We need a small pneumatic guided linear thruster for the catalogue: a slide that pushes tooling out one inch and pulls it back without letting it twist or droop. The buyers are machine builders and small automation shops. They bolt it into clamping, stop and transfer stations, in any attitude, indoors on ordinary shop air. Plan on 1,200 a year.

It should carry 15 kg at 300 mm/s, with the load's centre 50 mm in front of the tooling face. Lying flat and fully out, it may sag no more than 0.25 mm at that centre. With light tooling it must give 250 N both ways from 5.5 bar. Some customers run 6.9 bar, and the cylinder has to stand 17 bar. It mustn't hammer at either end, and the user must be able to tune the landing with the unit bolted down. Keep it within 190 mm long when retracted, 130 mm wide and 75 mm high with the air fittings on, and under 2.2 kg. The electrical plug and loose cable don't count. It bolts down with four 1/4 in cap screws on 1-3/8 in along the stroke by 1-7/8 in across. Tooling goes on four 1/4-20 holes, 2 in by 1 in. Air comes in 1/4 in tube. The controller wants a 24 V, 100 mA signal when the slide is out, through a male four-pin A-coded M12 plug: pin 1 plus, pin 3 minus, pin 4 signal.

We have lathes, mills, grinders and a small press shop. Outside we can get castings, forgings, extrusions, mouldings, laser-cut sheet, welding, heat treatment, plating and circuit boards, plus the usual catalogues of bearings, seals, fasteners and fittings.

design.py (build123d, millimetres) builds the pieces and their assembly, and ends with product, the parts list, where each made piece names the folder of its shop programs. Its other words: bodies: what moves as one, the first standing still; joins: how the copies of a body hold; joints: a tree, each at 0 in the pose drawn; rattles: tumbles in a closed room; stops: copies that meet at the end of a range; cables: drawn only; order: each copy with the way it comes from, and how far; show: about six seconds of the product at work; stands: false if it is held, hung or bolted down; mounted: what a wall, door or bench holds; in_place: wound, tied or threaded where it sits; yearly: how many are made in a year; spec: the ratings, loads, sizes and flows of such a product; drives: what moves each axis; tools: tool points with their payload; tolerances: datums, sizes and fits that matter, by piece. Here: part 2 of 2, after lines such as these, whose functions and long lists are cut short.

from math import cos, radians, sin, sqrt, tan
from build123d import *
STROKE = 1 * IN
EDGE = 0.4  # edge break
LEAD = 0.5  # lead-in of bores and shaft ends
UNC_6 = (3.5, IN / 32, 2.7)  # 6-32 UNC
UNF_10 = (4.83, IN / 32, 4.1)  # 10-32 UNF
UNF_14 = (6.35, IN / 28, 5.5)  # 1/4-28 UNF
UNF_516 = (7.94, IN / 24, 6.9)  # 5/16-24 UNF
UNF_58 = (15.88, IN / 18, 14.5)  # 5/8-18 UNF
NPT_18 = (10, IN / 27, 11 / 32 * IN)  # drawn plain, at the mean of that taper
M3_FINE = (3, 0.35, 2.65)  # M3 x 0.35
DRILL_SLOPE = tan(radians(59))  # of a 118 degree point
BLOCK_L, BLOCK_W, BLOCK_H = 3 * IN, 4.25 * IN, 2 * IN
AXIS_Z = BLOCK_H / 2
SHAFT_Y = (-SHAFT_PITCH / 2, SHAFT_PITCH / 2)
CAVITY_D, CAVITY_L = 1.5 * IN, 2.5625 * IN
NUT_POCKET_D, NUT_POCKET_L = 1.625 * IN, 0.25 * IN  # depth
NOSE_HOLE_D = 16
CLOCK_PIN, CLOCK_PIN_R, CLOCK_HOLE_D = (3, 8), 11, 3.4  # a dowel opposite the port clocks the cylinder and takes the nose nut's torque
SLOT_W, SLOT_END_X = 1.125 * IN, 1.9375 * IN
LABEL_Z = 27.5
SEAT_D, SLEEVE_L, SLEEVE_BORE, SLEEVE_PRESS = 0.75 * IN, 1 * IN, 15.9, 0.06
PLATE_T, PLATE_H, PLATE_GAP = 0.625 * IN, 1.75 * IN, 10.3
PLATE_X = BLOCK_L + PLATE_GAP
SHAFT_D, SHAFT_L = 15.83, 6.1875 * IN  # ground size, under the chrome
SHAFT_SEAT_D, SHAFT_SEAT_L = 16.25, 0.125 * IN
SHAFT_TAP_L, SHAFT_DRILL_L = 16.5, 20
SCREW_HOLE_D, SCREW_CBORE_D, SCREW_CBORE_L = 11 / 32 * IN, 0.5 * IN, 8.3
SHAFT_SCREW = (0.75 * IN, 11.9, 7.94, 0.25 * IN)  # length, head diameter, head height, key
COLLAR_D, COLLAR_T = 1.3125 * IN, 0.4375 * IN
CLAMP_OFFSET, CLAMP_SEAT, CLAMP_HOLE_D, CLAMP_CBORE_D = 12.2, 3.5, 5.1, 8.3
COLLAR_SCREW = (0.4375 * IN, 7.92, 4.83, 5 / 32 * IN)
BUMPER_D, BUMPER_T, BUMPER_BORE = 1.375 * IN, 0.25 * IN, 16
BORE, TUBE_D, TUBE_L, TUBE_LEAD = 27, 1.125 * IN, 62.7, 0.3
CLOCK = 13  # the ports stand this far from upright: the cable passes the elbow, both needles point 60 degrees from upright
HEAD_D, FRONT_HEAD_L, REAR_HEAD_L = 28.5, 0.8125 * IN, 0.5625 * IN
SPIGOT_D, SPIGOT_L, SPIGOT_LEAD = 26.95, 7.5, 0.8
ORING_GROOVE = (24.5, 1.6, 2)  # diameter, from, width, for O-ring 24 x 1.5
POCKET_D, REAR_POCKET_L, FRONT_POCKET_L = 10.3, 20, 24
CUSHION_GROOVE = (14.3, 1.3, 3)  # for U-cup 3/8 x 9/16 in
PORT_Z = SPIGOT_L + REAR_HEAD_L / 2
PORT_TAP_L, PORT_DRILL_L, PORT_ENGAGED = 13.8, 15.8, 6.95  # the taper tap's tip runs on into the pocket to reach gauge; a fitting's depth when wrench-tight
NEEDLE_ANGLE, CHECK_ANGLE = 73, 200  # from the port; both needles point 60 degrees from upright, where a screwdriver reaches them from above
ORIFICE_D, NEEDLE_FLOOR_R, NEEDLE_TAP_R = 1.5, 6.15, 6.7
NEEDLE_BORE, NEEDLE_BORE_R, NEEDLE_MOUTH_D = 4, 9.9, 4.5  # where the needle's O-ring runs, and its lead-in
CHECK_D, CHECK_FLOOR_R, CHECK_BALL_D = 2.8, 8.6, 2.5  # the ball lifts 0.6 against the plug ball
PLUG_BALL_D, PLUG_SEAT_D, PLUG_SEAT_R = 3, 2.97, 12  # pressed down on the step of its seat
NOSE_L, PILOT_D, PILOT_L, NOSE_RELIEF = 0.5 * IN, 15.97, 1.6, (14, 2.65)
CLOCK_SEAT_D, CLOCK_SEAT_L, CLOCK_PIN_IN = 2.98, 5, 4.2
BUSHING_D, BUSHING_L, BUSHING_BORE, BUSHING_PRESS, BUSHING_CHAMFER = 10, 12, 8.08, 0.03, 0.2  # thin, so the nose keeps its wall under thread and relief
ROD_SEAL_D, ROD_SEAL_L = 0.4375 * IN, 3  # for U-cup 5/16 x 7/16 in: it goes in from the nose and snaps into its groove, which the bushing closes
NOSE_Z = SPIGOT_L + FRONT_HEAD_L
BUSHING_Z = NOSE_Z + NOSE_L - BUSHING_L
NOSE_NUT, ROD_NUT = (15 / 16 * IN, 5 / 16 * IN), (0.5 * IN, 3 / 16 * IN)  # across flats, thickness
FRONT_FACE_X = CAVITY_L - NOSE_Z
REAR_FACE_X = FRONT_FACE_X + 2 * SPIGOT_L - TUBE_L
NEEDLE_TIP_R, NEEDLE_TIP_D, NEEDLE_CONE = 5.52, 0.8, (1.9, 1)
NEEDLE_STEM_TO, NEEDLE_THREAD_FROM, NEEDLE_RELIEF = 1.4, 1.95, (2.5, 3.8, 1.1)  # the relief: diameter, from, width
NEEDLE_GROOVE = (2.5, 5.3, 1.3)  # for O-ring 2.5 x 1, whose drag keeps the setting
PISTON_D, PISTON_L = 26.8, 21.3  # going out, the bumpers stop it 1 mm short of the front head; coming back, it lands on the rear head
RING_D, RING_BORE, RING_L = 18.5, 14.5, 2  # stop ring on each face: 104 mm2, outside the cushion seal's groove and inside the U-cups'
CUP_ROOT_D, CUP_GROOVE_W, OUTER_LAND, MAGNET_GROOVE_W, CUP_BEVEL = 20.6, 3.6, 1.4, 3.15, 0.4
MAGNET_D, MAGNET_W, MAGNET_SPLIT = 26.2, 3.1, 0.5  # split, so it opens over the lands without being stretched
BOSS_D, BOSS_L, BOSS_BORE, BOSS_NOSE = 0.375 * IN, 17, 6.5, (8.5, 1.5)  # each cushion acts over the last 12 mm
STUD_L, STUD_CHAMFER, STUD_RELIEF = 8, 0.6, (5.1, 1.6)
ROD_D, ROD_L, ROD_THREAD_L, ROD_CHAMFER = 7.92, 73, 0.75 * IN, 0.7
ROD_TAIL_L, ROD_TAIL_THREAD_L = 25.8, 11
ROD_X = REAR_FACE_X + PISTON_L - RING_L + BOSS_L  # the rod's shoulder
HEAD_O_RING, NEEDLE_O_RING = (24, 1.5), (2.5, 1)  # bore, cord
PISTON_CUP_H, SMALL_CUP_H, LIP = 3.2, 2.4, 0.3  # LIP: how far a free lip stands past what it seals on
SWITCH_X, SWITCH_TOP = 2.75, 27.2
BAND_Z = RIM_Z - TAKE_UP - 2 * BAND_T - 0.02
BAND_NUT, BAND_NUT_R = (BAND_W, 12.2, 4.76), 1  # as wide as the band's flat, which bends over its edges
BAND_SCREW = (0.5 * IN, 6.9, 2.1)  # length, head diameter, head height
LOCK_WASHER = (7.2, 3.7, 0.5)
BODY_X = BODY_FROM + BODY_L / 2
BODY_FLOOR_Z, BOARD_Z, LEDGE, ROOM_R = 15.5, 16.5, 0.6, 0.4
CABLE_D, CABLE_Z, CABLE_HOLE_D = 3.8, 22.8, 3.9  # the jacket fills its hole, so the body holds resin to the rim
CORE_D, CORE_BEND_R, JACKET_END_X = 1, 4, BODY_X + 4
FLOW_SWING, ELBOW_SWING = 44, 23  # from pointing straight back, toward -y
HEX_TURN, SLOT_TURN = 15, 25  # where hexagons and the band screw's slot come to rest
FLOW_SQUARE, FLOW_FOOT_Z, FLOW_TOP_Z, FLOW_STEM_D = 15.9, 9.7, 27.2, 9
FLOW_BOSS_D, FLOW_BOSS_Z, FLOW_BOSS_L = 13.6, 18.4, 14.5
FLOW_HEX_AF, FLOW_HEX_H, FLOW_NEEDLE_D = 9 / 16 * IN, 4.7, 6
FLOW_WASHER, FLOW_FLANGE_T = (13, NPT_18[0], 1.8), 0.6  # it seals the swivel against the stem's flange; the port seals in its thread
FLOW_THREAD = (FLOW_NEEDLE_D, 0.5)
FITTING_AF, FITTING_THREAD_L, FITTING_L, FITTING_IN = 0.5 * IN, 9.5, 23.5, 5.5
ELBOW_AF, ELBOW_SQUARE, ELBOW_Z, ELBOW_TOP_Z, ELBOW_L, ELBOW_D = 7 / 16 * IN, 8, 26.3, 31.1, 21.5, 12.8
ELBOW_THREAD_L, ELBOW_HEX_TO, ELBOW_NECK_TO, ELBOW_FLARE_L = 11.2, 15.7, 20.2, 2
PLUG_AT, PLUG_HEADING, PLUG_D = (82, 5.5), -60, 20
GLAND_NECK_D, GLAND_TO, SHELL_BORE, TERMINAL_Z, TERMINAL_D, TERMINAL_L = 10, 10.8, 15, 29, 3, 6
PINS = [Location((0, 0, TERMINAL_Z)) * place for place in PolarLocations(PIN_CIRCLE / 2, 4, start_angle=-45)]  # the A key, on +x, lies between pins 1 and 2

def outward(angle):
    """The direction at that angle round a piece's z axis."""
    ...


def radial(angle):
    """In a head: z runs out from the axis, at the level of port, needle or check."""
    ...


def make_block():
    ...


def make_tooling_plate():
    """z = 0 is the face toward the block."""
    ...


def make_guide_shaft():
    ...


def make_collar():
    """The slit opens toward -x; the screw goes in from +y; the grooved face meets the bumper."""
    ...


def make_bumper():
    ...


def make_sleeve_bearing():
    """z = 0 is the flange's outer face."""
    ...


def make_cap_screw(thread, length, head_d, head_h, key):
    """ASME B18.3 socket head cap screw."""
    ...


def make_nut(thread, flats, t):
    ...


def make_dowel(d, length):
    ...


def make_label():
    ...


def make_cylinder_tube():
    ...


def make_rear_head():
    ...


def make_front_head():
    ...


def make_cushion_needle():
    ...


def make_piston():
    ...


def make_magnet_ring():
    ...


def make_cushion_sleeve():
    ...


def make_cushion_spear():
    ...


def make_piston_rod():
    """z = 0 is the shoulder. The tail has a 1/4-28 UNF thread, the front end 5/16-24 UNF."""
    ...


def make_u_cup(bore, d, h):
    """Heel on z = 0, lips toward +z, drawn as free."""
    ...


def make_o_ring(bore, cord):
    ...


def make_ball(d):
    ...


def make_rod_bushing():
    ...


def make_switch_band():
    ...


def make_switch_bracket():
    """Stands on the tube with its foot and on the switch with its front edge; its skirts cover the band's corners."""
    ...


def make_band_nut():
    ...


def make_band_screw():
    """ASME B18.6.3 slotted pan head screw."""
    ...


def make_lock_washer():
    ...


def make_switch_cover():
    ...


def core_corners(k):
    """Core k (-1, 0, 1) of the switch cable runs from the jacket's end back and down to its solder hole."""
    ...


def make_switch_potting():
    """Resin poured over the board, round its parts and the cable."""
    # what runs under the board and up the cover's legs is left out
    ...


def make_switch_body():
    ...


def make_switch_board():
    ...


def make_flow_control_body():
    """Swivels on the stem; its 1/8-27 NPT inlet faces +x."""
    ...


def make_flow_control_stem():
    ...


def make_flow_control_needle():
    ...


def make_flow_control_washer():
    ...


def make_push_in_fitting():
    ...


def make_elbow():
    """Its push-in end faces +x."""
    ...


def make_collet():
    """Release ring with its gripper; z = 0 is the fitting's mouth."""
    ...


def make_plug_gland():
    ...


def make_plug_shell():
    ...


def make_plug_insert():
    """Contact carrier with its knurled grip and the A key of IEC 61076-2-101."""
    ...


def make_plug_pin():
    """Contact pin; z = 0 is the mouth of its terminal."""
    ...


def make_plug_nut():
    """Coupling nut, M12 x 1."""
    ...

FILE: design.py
# ---------------------------------------------------------------- places

X, BACK, TOP = (1, 0, 0), (-1, 0, 0), (0, 0, 1)
PORT_WAY = Vector(0, sin(radians(CLOCK)), cos(radians(CLOCK)))


def along(x, y=0, way=X, side=(0, 1, 0)):
    """A piece's z axis laid along the stroke."""
    return Location(Plane((x, y, AXIS_Z), x_dir=side, z_dir=way))


def at_z(z, flip=False):
    return Location((0, 0, z), (180 * flip, 0, 0))


def in_port(head, swing):
    """A fitting in a head's port, with its +x swung from straight back toward -y."""
    origin = (head * Location((HEAD_D / 2 - PORT_ENGAGED, 0, PORT_Z))).position
    return Location(Plane(origin, x_dir=BACK, z_dir=PORT_WAY)) * Rotation(0, 0, swing)


FRONT, REAR = along(FRONT_FACE_X, side=PORT_WAY), along(REAR_FACE_X, way=BACK, side=PORT_WAY)
HEADS = ((FRONT, 1), (REAR, -1))
NEEDLES = [head * Location(radial(hand * NEEDLE_ANGLE)) for head, hand in HEADS]
CHECKS = [head * Location(radial(hand * CHECK_ANGLE)) for head, hand in HEADS]
CHECK_BALL_R = CHECK_FLOOR_R - (CHECK_D - ORIFICE_D) / 2 / DRILL_SLOPE + sqrt(CHECK_BALL_D**2 - ORIFICE_D**2) / 2
PLUG_BALL_R = PLUG_SEAT_R + sqrt(PLUG_BALL_D**2 - CHECK_D**2) / 2
PISTON = along(REAR_FACE_X)
CUP_HEEL = RING_L + OUTER_LAND + CUP_GROOVE_W
COLLARS = [along(-BUMPER_T - STROKE - COLLAR_T, y) for y in SHAFT_Y]
SWITCH = Location((SWITCH_X, 0, AXIS_Z))
FLOW, ELBOW = in_port(REAR, FLOW_SWING), in_port(FRONT, ELBOW_SWING)
FITTING = FLOW * Location((FLOW_BOSS_L - FITTING_IN, 0, FLOW_BOSS_Z), (0, 90, 0))
ELBOW_MOUTH = ELBOW * Location((ELBOW_L, 0, ELBOW_Z), (0, 90, 0))
PLUG = Location(Plane((*PLUG_AT, AXIS_Z + PLATE_H / 2 + PLUG_D / 2), x_dir=TOP, z_dir=outward(PLUG_HEADING)))

if __name__ == "__main__":
    sleeve, shaft, collar, bumper = make_sleeve_bearing(), make_guide_shaft(), make_collar(), make_bumper()
    shaft_screw, collar_screw = make_cap_screw(UNF_516, *SHAFT_SCREW), make_cap_screw(UNF_10, *COLLAR_SCREW)
    needle, needle_ring, head_ring = make_cushion_needle(), make_o_ring(*NEEDLE_O_RING), make_o_ring(*HEAD_O_RING)
    check_ball, plug_ball, pin = make_ball(CHECK_BALL_D), make_ball(PLUG_BALL_D), make_plug_pin()
    piston_cup, cushion_seal = make_u_cup(CUP_ROOT_D, BORE, PISTON_CUP_H), make_u_cup(BOSS_D, CUSHION_GROOVE[0], SMALL_CUP_H)
    assembly = Compound(children=[
        Location() * make_block(),  # Block-1
        *[along(x, y, way) * sleeve for x, way in ((0, BACK), (BLOCK_L, X)) for y in SHAFT_Y],  # Sleeve bearing
        Location((BLOCK_L / 2, BLOCK_W / 2, LABEL_Z), (-90, 0, 0)) * make_label(),  # Label-1
        along(PLATE_X) * make_tooling_plate(),  # Tooling plate-1
        *[along(PLATE_X + SHAFT_SEAT_L - SHAFT_L, y) * shaft for y in SHAFT_Y],  # Guide shaft
        *[along(PLATE_X + PLATE_T - SCREW_CBORE_L, y) * shaft_screw for y in SHAFT_Y],  # Shaft screw
        *[along(-BUMPER_T, y) * bumper for y in SHAFT_Y],  # Bumper
        *[place * collar for place in COLLARS],  # Collar
        *[place * Location((-CLAMP_OFFSET, CLAMP_SEAT, COLLAR_T / 2), (-90, 0, 0)) * collar_screw for place in COLLARS],  # Collar screw
        along(REAR_FACE_X - SPIGOT_L) * make_cylinder_tube(),  # Cylinder tube-1
        FRONT * make_front_head(),  # Front head-1
        REAR * make_rear_head(),  # Rear head-1
        *[head * at_z(ORING_GROOVE[1] + ORING_GROOVE[2] / 2) * head_ring for head, _ in HEADS],  # Head O-ring
        *[head * at_z(CUSHION_GROOVE[1] + CUSHION_GROOVE[2], True) * cushion_seal for head, _ in HEADS],  # Cushion seal
        *[place * at_z(NEEDLE_TIP_R) * needle for place in NEEDLES],  # Cushion needle
        *[place * at_z(NEEDLE_TIP_R + NEEDLE_GROOVE[1] + NEEDLE_GROOVE[2] / 2) * needle_ring for place in NEEDLES],  # Needle O-ring
        *[place * at_z(CHECK_BALL_R) * check_ball for place in CHECKS],  # Check ball
        *[place * at_z(PLUG_BALL_R) * plug_ball for place in CHECKS],  # Plug ball
        FRONT * at_z(BUSHING_Z, True) * make_u_cup(ROD_D, ROD_SEAL_D, SMALL_CUP_H),  # Rod seal-1
        FRONT * at_z(BUSHING_Z) * make_rod_bushing(),  # Rod bushing-1
        FRONT * Location((-CLOCK_PIN_R, 0, NOSE_Z - CLOCK_PIN_IN)) * make_dowel(*CLOCK_PIN),  # Clocking pin-1
        along(BLOCK_L - NUT_POCKET_L) * make_nut(UNF_58, *NOSE_NUT),  # Nose nut-1
        PISTON * make_piston(),  # Piston-1
        *[PISTON * place * piston_cup for place in (at_z(CUP_HEEL, True), at_z(PISTON_L - CUP_HEEL))],  # Piston seal
        PISTON * at_z((PISTON_L - MAGNET_W) / 2) * make_magnet_ring(),  # Magnet ring-1
        PISTON * at_z(RING_L, True) * make_cushion_spear(),  # Cushion spear-1
        PISTON * at_z(PISTON_L - RING_L) * make_cushion_sleeve(),  # Cushion sleeve-1
        along(ROD_X, side=TOP) * make_piston_rod(),  # Piston rod-1
        along(PLATE_X - ROD_NUT[1], side=TOP) * make_nut(UNF_516, *ROD_NUT),  # Rod nut-1
        SWITCH * make_switch_body(),  # Switch body-1
        SWITCH * Location((BODY_X, 0, BOARD_Z)) * make_switch_board(),  # Switch board-1
        SWITCH * make_switch_potting(),  # Switch potting-1
        SWITCH * make_switch_cover(),  # Switch cover-1
        SWITCH * make_switch_band(),  # Switch band-1
        SWITCH * at_z(BAND_Z - BAND_NUT[2]) * make_band_nut(),  # Band nut-1
        SWITCH * make_switch_bracket(),  # Switch bracket-1
        SWITCH * at_z(SWITCH_TOP) * make_lock_washer(),  # Lock washer-1
        SWITCH * Location((0, 0, SWITCH_TOP + LOCK_WASHER[2]), (0, 0, SLOT_TURN)) * make_band_screw(),  # Band screw-1
        FLOW * make_flow_control_body(),  # Flow control body-1
        FLOW * Rotation(0, 0, HEX_TURN) * make_flow_control_stem(),  # Flow control stem-1
        FLOW * make_flow_control_needle(),  # Flow control needle-1
        FLOW * at_z(FLOW_FOOT_Z - FLOW_WASHER[2]) * make_flow_control_washer(),  # Flow control washer-1
        FITTING * Rotation(0, 0, HEX_TURN) * make_push_in_fitting(),  # Push-in fitting-1
        FITTING * at_z(FITTING_L) * make_collet(),  # Fitting collet-1
        ELBOW * make_elbow(),  # Elbow-1
        ELBOW_MOUTH * make_collet(),  # Elbow collet-1
        PLUG * make_plug_gland(),  # Plug gland-1
        PLUG * make_plug_shell(),  # Plug shell-1
        PLUG * make_plug_insert(),  # Plug insert-1
        *[PLUG * place * pin for place in PINS],  # Plug pin
        PLUG * make_plug_nut(),  # Plug nut-1
    ])


def thread(size, male, start, end):
    return {"male": male, "d": size[0], "pitch": size[1], "from": start, "to": end}


def axial(size, male, z0, z1, x=0, y=0):
    return thread(size, male, [x, y, z0], [x, y, z1])


def in_head(angle, r):
    return list(radial(angle).offset(r).origin)


def head_threads(hand):
    return [thread(size, False, in_head(angle, outer), in_head(angle, inner))
            for size, angle, outer, inner in ((NPT_18, 0, HEAD_D / 2, POCKET_D / 2), (M3_FINE, hand * NEEDLE_ANGLE, NEEDLE_BORE_R, NEEDLE_TAP_R))]


def head_fits(hand):
    """Spigot, O-ring groove, the needle's seal bore and the plug ball's seat."""
    groove_d, groove_z, groove_w = ORING_GROOVE
    return [{"at": [0, -hand * SPIGOT_D / 2, groove_z + groove_w + LEAD], "size": "h8"},
            {"at": [0, -hand * groove_d / 2, groove_z + groove_w / 2], "size": "h9", "ra": 1.6},
            {"at": in_head(hand * NEEDLE_ANGLE, NEEDLE_BORE_R + 1), "d": NEEDLE_BORE, "size": "H8", "ra": 0.8},
            {"at": in_head(hand * CHECK_ANGLE, PLUG_BALL_R), "d": PLUG_SEAT_D, "size": "H7"}]


def made(folder, material, finish, **more):
    return {"folder": folder, "material": material, "finish": finish, **more}


def bought(name, material, finish, **more):
    return {"bought": name, "material": material, "finish": finish, **more}


def put(*copies, way, travel):
    return {"put": list(copies), "from": list(way), "travel": travel}


def way_of(place):
    return list(place.z_axis.direction)


def head_steps(k, inward):
    """Seals, ball check and needle go into a head; its two lips are staked before it is rolled in."""
    return [put(f"Cushion seal-{k}", way=inward, travel=10),
            put(f"Head O-ring-{k}", way=inward, travel=10),
            put(f"Check ball-{k}", way=way_of(CHECKS[k - 1]), travel=12),
            put(f"Plug ball-{k}", way=way_of(CHECKS[k - 1]), travel=8),
            put(f"@needle {k}", way=way_of(NEEDLES[k - 1]), travel=12)]


def core(k):
    start, corner, pad = (point + SWITCH.position for point in core_corners(k))
    back, down = (corner - start).normalized(), Vector(0, 0, -1)
    return [["frame", list(point), list(way)] for point, way in ((start, back), (corner - back * CORE_BEND_R, back), (corner + down * CORE_BEND_R, down), (pad, down))]


def plug_core(pin_no):
    """In the plug, from the jacket's end to that pin's terminal."""
    end = PINS[pin_no - 1].position
    start = Vector(end.X, end.Y).normalized() * CORE_D + Vector(0, 0, GLAND_TO)
    return [["frame", list((PLUG * Location(point)).position), list(outward(PLUG_HEADING))] for point in (start, end)]


ALUMINIUM, STAINLESS, NBR = "aluminium 6061-T6", "stainless steel 304", "rubber NBR"
FLOW_CONTROL = "banjo flow control valve 1/8 NPT, meter-out, 17 bar"
STRAIGHT = "push-in fitting 1/8 NPT x 1/4 in tube"
SWIVEL = "push-in swivel elbow 1/8 NPT x 1/4 in tube"
M12_PLUG = "M12 field-wireable plug, male, 4 pins, A-coded, 4 A, wired for 24 V DC"

product = {
    "name": "Pneumatic guided linear thruster",
    "yearly": 1200,
    "pieces": {
        "Block": made("block", ALUMINIUM, "aluminium"),
        "Tooling plate": made("tooling_plate", ALUMINIUM, "aluminium", threads=[axial(UNF_516, False, 0, PLATE_T)]),
        "Guide shaft": made("guide_shaft", "hardened shaft steel", "chrome", threads=[axial(UNF_516, False, SHAFT_L, SHAFT_L - SHAFT_TAP_L)]),
        "Collar": made("collar", "free-cutting steel 11SMnPb30", "blackened steel"),
        "Bumper": made("bumper", "rubber", "#c98a12 rubber"),  # cast urethane rubber sheet, 90 Shore A
        "Cylinder tube": made("cylinder_tube", STAINLESS, "stainless steel", set=True),
        "Front head": made("front_head", ALUMINIUM, "aluminium", set=True, threads=[*head_threads(1), axial(UNF_58, True, NOSE_Z + NOSE_L, NOSE_Z + PILOT_L + NOSE_RELIEF[1])]),
        "Rear head": made("rear_head", ALUMINIUM, "aluminium", set=True, threads=head_threads(-1)),
        "Cushion needle": made("cushion_needle", "stainless steel 303", "stainless steel", threads=[axial(M3_FINE, True, NEEDLE_THREAD_FROM, NEEDLE_RELIEF[1])]),
        "Piston": made("piston", ALUMINIUM, "aluminium", threads=[axial(UNF_14, False, RING_L, PISTON_L - RING_L)]),
        "Cushion spear": made("cushion_spear", "brass C360", "brass", threads=[axial(UNF_14, True, -STUD_L, -STUD_RELIEF[1])]),
        "Cushion sleeve": made("cushion_sleeve", "brass C360", "brass"),
        "Piston rod": made("piston_rod", "stainless steel 303", "stainless steel",
                           threads=[axial(UNF_14, True, -ROD_TAIL_L, ROD_TAIL_THREAD_L - ROD_TAIL_L), axial(UNF_516, True, ROD_L, ROD_L - ROD_THREAD_L)]),
        "Switch body": made("switch_body", "PBT-GF30", "black plastic"),
        "Switch board": made("switch_board", "FR4", "green plastic"),
        "Switch cover": made("switch_cover", STAINLESS, "stainless steel"),
        "Switch band": made("switch_band", STAINLESS, "stainless steel", flexible=True),
        "Switch bracket": made("switch_bracket", STAINLESS, "stainless steel"),
        "Band nut": made("band_nut", STAINLESS, "stainless steel"),
        "Sleeve bearing": bought("flanged composite sleeve bearing 5/8 x 3/4 x 1 in, PTFE-lined", "phenolic laminate", "black plastic", grams=4.5),
        "Rod bushing": bought("oil-filled sintered bronze bushing 8 x 10 x 12", "sintered bronze", "bronze", grams=2.2),
        "Clocking pin": {"bought": "ISO2338 3x8"},
        "Shaft screw": bought("socket head cap screw 5/16-24 x 3/4 in, thread lock", "steel", "zinc steel", threads=[axial(UNF_516, True, 0, -SHAFT_SCREW[0])]),
        "Collar screw": bought("socket head cap screw 10-32 x 7/16 in", "steel", "#5a554c metal", threads=[axial(UNF_10, True, 0, -COLLAR_SCREW[0])]),
        "Nose nut": bought("cylinder mounting nut 5/8-18, thread lock", "steel", "blackened steel", threads=[axial(UNF_58, False, 0, NOSE_NUT[1])]),
        "Rod nut": bought("hex jam nut 5/16-24", "steel", "blackened steel", threads=[axial(UNF_516, False, 0, ROD_NUT[1])]),
        "Band screw": bought("slotted pan head screw 6-32 x 1/2 in", "steel", "zinc steel", threads=[axial(UNC_6, True, 0, -BAND_SCREW[0])]),
        "Lock washer": bought("external tooth lock washer no. 6", "spring steel", "zinc steel"),
        "Piston seal": bought("U-cup seal 13/16 x 1-1/16 x 1/8 in, NBR", NBR, "black rubber"),
        "Rod seal": bought("U-cup seal 5/16 x 7/16 x 3/32 in, NBR", NBR, "black rubber"),
        "Cushion seal": bought("U-cup seal 3/8 x 9/16 x 3/32 in, NBR", NBR, "black rubber"),
        "Head O-ring": bought("ORING 24x1.5", NBR, "black rubber"),
        "Needle O-ring": bought("ORING 2.5x1", NBR, "black rubber"),
        "Magnet ring": bought("nitrile-bonded ferrite ring magnet, split, 0.24 T, magnetised along its axis", NBR, "dark grey rubber", grams=2.3),
        "Check ball": {"bought": "BALL 2.5", "rattles": True},
        "Plug ball": {"bought": "BALL 3"},
        "Switch potting": bought("epoxy potting resin", "epoxy", "black plastic", grams=1.9),
        "Label": bought("self-adhesive type label", "PET", "#d9d6c8 plastic"),
        "Flow control body": bought(FLOW_CONTROL, "brass", "#26282c paint", threads=[thread(NPT_18, False, [FLOW_BOSS_L, 0, FLOW_BOSS_Z], [FLOW_BOSS_L - FITTING_IN - 2, 0, FLOW_BOSS_Z])]),
        "Flow control stem": bought(FLOW_CONTROL, "brass", "#77776f metal",
                                    threads=[axial(NPT_18, True, 0, FLOW_FOOT_Z - FLOW_WASHER[2] - FLOW_FLANGE_T), axial(FLOW_THREAD, False, FLOW_BOSS_Z + 3, FLOW_TOP_Z + FLOW_HEX_H)]),
        "Flow control needle": bought(FLOW_CONTROL, "brass", "brass", threads=[axial(FLOW_THREAD, True, FLOW_BOSS_Z + 3, FLOW_TOP_Z + 1)]),
        "Flow control washer": bought(FLOW_CONTROL, "PA6", "#6e2a1e plastic"),
        "Push-in fitting": bought(STRAIGHT, "brass", "#a08f5c metal", threads=[axial(NPT_18, True, 0, FITTING_THREAD_L)]),
        "Fitting collet": bought(STRAIGHT, "acetal (POM)", "#d9777a plastic"),
        "Elbow": bought(SWIVEL, "brass", "#a08f5c metal", threads=[axial(NPT_18, True, 0, ELBOW_THREAD_L)]),
        "Elbow collet": bought(SWIVEL, "acetal (POM)", "#d9777a plastic"),
        "Plug gland": bought(M12_PLUG, "PA6", "#2e2e2c plastic"),
        "Plug shell": bought(M12_PLUG, "PA6", "#2e2e2c plastic"),
        "Plug insert": bought(M12_PLUG, "PA6", "#2e2e2c plastic"),
        "Plug pin": bought(M12_PLUG, "brass", "gold"),
        "Plug nut": bought(M12_PLUG, "brass", "nickel"),
    },
    "bodies": {
        "frame": ["Block-1"],  # the bumpers float on the shafts between block and collars; they are counted with the frame
        "carriage": ["Tooling plate-1", "Guide shaft-1", "Guide shaft-2", "Shaft screw-1", "Shaft screw-2", "Collar-1", "Collar-2", "Collar screw-1", "Collar screw-2",
                     "Piston rod-1", "Rod nut-1", "Piston-1", "Piston seal-1", "Piston seal-2", "Magnet ring-1", "Cushion spear-1", "Cushion sleeve-1"],
    },
    # Tightening, N m: nose nut 25, shaft screws 14, collar screws 7, rod nut 6, band screw 0.2.
    "joins": [
        *[[f"Sleeve bearing-{k}", "Block-1", "press"] for k in (1, 2, 3, 4)],
        *[[f"Collar-{k}", f"Guide shaft-{k}", "clamp"] for k in (1, 2)],
        *[[head, "Cylinder tube-1", "crimp"] for head in ("Front head-1", "Rear head-1")],  # a bead rolled into each head's groove
        ["Plug ball-1", "Front head-1", "press"],
        ["Plug ball-2", "Rear head-1", "press"],
        ["Rod bushing-1", "Front head-1", "press"],
        ["Clocking pin-1", "Front head-1", "press"],
        *[[threaded, "Piston-1", "glue"] for threaded in ("Piston rod-1", "Cushion spear-1")],  # anaerobic adhesive in the threads
        ["Label-1", "Block-1", "glue"],
        *[[potted, "Switch body-1", "glue"] for potted in ("Switch board-1", "Switch potting-1", "Switch cover-1")],  # all by the resin; the cover is set in it while it is wet
        ["Switch band-1", "Cylinder tube-1", "clamp"],
    ],
    "joints": [{"name": "slide", "type": "slide", "on": "frame", "moves": "carriage", "at": [BLOCK_L / 2, SHAFT_Y[0], AXIS_Z], "axis": X, "range": [0, STROKE]}],
    "stops": [{"joint": "slide", "at": 0, "between": ["Piston-1", "Rear head-1"]},
              *[{"joint": "slide", "at": STROKE, "between": [f"Collar-{k}", f"Bumper-{k}"]} for k in (1, 2)]],
    # Thrust outward on the 27 mm bore: 316 N at 80 psi, 394 N at 100 psi. The way back has 9% less, for the rod; one figure stands for both
    "drives": [{"joint": "slide", "by": ["Cylinder tube-1", "Piston-1"], "rated": 316, "peak": 394, "speed": 300, "brake": False}],
    "tools": [{"on": "Tooling plate-1", "at": [PLATE_X + PLATE_T, 0, AXIS_Z], "payload_kg": 15}],
    # Supply: air at 5.5 bar from the machine's 5/2 valve; the flow control feeds the rear chamber (out), the elbow the front one (back).
    # The flow control throttles the return stroke; the valve's exhaust throttles the outward one.
    # 24 V DC, 100 mA from the machine's controller reaches the reed switch by the M12 plug: pin 1 brown plus, pin 3 blue minus, pin 4 black signal.
    # Valve, controller, fuse, stop button and the guards over the gaps at plate and collars belong to the machine.
    "cables": [
        {"d": CABLE_D, "finish": "#55554f rubber", "through": [
            ["frame", [SWITCH_X + JACKET_END_X, 0, AXIS_Z + CABLE_Z], X], ["frame", [31, 0, AXIS_Z + CABLE_Z], X], ["frame", [44, -4, 52.5], [1, -0.3, 0.4]],
            ["frame", [58, -5, 56.5], [1, 0.2, 0.15]], ["frame", [71, 2, 58], [1, 0.6, 0]], ["frame", list((PLUG * at_z(1)).position), [1, -0.7, 0]],
            ["frame", list((PLUG * at_z(GLAND_TO)).position), outward(PLUG_HEADING)]]},
        *[{"d": CORE_D, "finish": f"{colour} plastic", "through": way}
          for k, pin_no, colour in ((1, 1, "brown"), (-1, 3, "blue"), (0, 4, "black")) for way in (core(k), plug_core(pin_no))],
    ],
    "order": [
        {"group": "piston", "steps": [
            put("Piston rod-1", way=TOP, travel=0),
            put("Cushion sleeve-1", way=BACK, travel=25),
            put("Piston-1", way=BACK, travel=20),
            put("Cushion spear-1", way=BACK, travel=12),
            put("Magnet ring-1", way=BACK, travel=30),
            put("Piston seal-1", way=BACK, travel=25),
            put("Piston seal-2", way=X, travel=100)]},
        *[{"group": f"needle {k}", "steps": [put(f"Cushion needle-{k}", way=TOP, travel=0),
                                             put(f"Needle O-ring-{k}", way=-NEEDLES[k - 1].z_axis.direction, travel=8)]} for k in (1, 2)],
        {"group": "front head", "steps": [
            put("Front head-1", way=TOP, travel=0),
            put("Rod seal-1", way=X, travel=18),
            put("Rod bushing-1", way=X, travel=16),
            put("Clocking pin-1", way=X, travel=20),
            *head_steps(1, BACK)]},
        {"group": "rear head", "steps": [put("Rear head-1", way=TOP, travel=0), *head_steps(2, X)]},
        {"group": "cylinder", "steps": [
            put("Cylinder tube-1", way=TOP, travel=0),
            put("@piston", way=X, travel=70),
            put("@front head", way=X, travel=65),
            put("@rear head", way=BACK, travel=15),  # the rolling fixture holds both heads in line by their ports
            put("Elbow-1", "Elbow collet-1", way=PORT_WAY, travel=15)]},  # here, as the slot leaves a spanner no swing
        {"group": "switch", "steps": [
            put("Switch body-1", way=TOP, travel=0),
            put("Switch board-1", way=TOP, travel=15),
            {"put": ["Switch potting-1"], "in_place": "poured"},
            put("Switch cover-1", way=TOP, travel=15)]},
        {"group": "band", "steps": [put("Switch band-1", way=TOP, travel=0), put("Band nut-1", way=BACK, travel=12)]},
        {"put": ["Block-1"]},
        put("Sleeve bearing-1", "Sleeve bearing-2", way=BACK, travel=30),
        put("Sleeve bearing-3", "Sleeve bearing-4", way=X, travel=30),
        put("Label-1", way=(0, 1, 0), travel=10),
        put("@cylinder", way=BACK, travel=105),
        put("Nose nut-1", way=X, travel=35),
        put("Rod nut-1", way=X, travel=22),  # run on by a socket with a depth stop, which sets the plate's gap
        put("Tooling plate-1", way=X, travel=16),  # a key through the plate turns the rod in until the plate meets the rod nut, which is then locked
        put("Guide shaft-1", "Guide shaft-2", way=BACK, travel=95),
        put("Shaft screw-1", "Shaft screw-2", way=X, travel=30),  # tightened with the slide retracted, when rod and shafts have found their places
        put("Bumper-1", "Bumper-2", way=BACK, travel=72),
        put("Collar-1", "Collar-2", way=BACK, travel=40),
        put("Collar screw-1", "Collar screw-2", way=TOP, travel=25),
        {"put": ["@switch"], "path": [[-8, 0, 0], [0, 0, 25]]},  # laid on the tube and slid forward under the elbow
        put("@band", way=BACK, travel=45),
        put("Switch bracket-1", way=TOP, travel=20),
        put("Lock washer-1", way=TOP, travel=10),
        put("Band screw-1", way=TOP, travel=15),
        put("Flow control body-1", "Flow control stem-1", "Flow control needle-1", "Flow control washer-1", way=PORT_WAY, travel=15),
        put("Push-in fitting-1", "Fitting collet-1", way=way_of(FITTING), travel=12),
        put("Plug gland-1", "Plug shell-1", "Plug insert-1", *[f"Plug pin-{k}" for k in (1, 2, 3, 4)], "Plug nut-1", way=TOP, travel=25),
    ],
    "show": [{"move": {"slide": STROKE}, "seconds": 1.2}, {"move": {"slide": 0}, "seconds": 1.2}, {"move": {"slide": STROKE}, "seconds": 0.7},
             {"move": {"slide": 0}, "seconds": 0.7}, {"move": {"slide": STROKE}, "seconds": 1.2}, {"move": {"slide": 0}, "seconds": 1.2}],

    "tolerances": {
        "Block": {"general": "ISO 2768-mK", "datums": [[BLOCK_L / 4, 0, 0], [BLOCK_L / 2, SHAFT_Y[0], AXIS_Z], [0, SLOT_W, EDGE + 2]],
                  "features": [*[{"at": [BLOCK_L / 2, y, AXIS_Z], "d": SEAT_D, "size": "H7", "position": 0.03, "ra": 1.6} for y in SHAFT_Y],
                               {"at": [CAVITY_L + 2, 0, AXIS_Z], "d": NOSE_HOLE_D, "size": "H8", "position": 0.05}]},
        "Tooling plate": {"general": "ISO 2768-mK", "datums": [[0, PLATE_H / 4, 0], [SHAFT_Y[0] + SHAFT_SEAT_D / 2, 0, SHAFT_SEAT_L / 2], [0, PLATE_H / 2, PLATE_T / 2]],
                          "features": [*[{"at": [y, 0, SHAFT_SEAT_L / 2], "d": SHAFT_SEAT_D, "size": "H10", "position": 0.05} for y in SHAFT_Y],
                                       {"at": [0, 0, PLATE_T / 2], "d": UNF_516[0], "position": 0.1}]},
        "Front head": {"general": "ISO 2768-fK", "datums": [[CLOCK_PIN_R, 0, NOSE_Z], [PILOT_D / 2, 0, NOSE_Z + PILOT_L / 2]],
                       "features": [*head_fits(1), {"at": [PILOT_D / 2, 0, NOSE_Z + PILOT_L / 2], "size": "h7"},
                                    {"at": [0, 0, NOSE_Z + NOSE_L / 2], "d": BUSHING_D, "size": "H7", "position": 0.03},
                                    {"at": [0, 0, BUSHING_Z - ROD_SEAL_L / 2], "d": ROD_SEAL_D, "size": "H9", "ra": 0.8},
                                    {"at": [-CLOCK_PIN_R, 0, NOSE_Z - CLOCK_PIN_IN / 2], "d": CLOCK_SEAT_D, "size": "H7", "position": 0.15}]},
        "Rear head": {"general": "ISO 2768-fK", "features": head_fits(-1)},
        "Piston rod": {"general": "ISO 2768-fK", "features": [{"at": [ROD_D / 2, 0, ROD_L / 3], "size": "h7", "ra": 0.2}]},
        "Piston": {"general": "ISO 2768-fK",
                   "features": [{"at": [PISTON_D / 2, 0, CUP_HEEL + LEAD], "size": "h9"},
                                *[{"at": [CUP_ROOT_D / 2, 0, z], "size": "h9", "ra": 1.6} for z in (CUP_HEEL - 1, PISTON_L - CUP_HEEL + 1)]]},
        "Cushion needle": {"general": "ISO 2768-fK", "features": [{"at": [NEEDLE_GROOVE[0] / 2, 0, NEEDLE_GROOVE[1] + NEEDLE_GROOVE[2] / 2], "size": "h9"}]},
        "Guide shaft": {"general": "ISO 2768-mK", "features": [{"at": [SHAFT_D / 2, 0, SHAFT_L / 2], "size": "h6", "ra": 0.4}]},
        "Cylinder tube": {"general": "ISO 2768-mK", "features": [{"at": [BORE / 2, 0, TUBE_L / 2], "size": "H8", "ra": 0.4}]},
    },
    "stands": False,
    "mounted": ["Block-1"],
    "spec": {
        "grams": 1900,
        "volts": 24,
        "mates": [["Tooling plate-1", "1/4-20"]],
        "work": [{"drive": "slide", "by": "fluid", "out": "slide", "travel": STROKE, "newtons": 250, "rated": 316}],
        "loads": [{"in": "Cylinder tube-1", "bar": 17}],
        "flows": [{"of": "air", "bar": 17, "in": list((place * at_z(-3)).position), "out": [x, 10, AXIS_Z], "open": {"slide": off_cushion}}
                  for place, x, off_cushion in ((FITTING * at_z(FITTING_L), REAR_FACE_X + 1.5, STROKE), (ELBOW_MOUTH, FRONT_FACE_X - 1.5, 0))],
    },
}
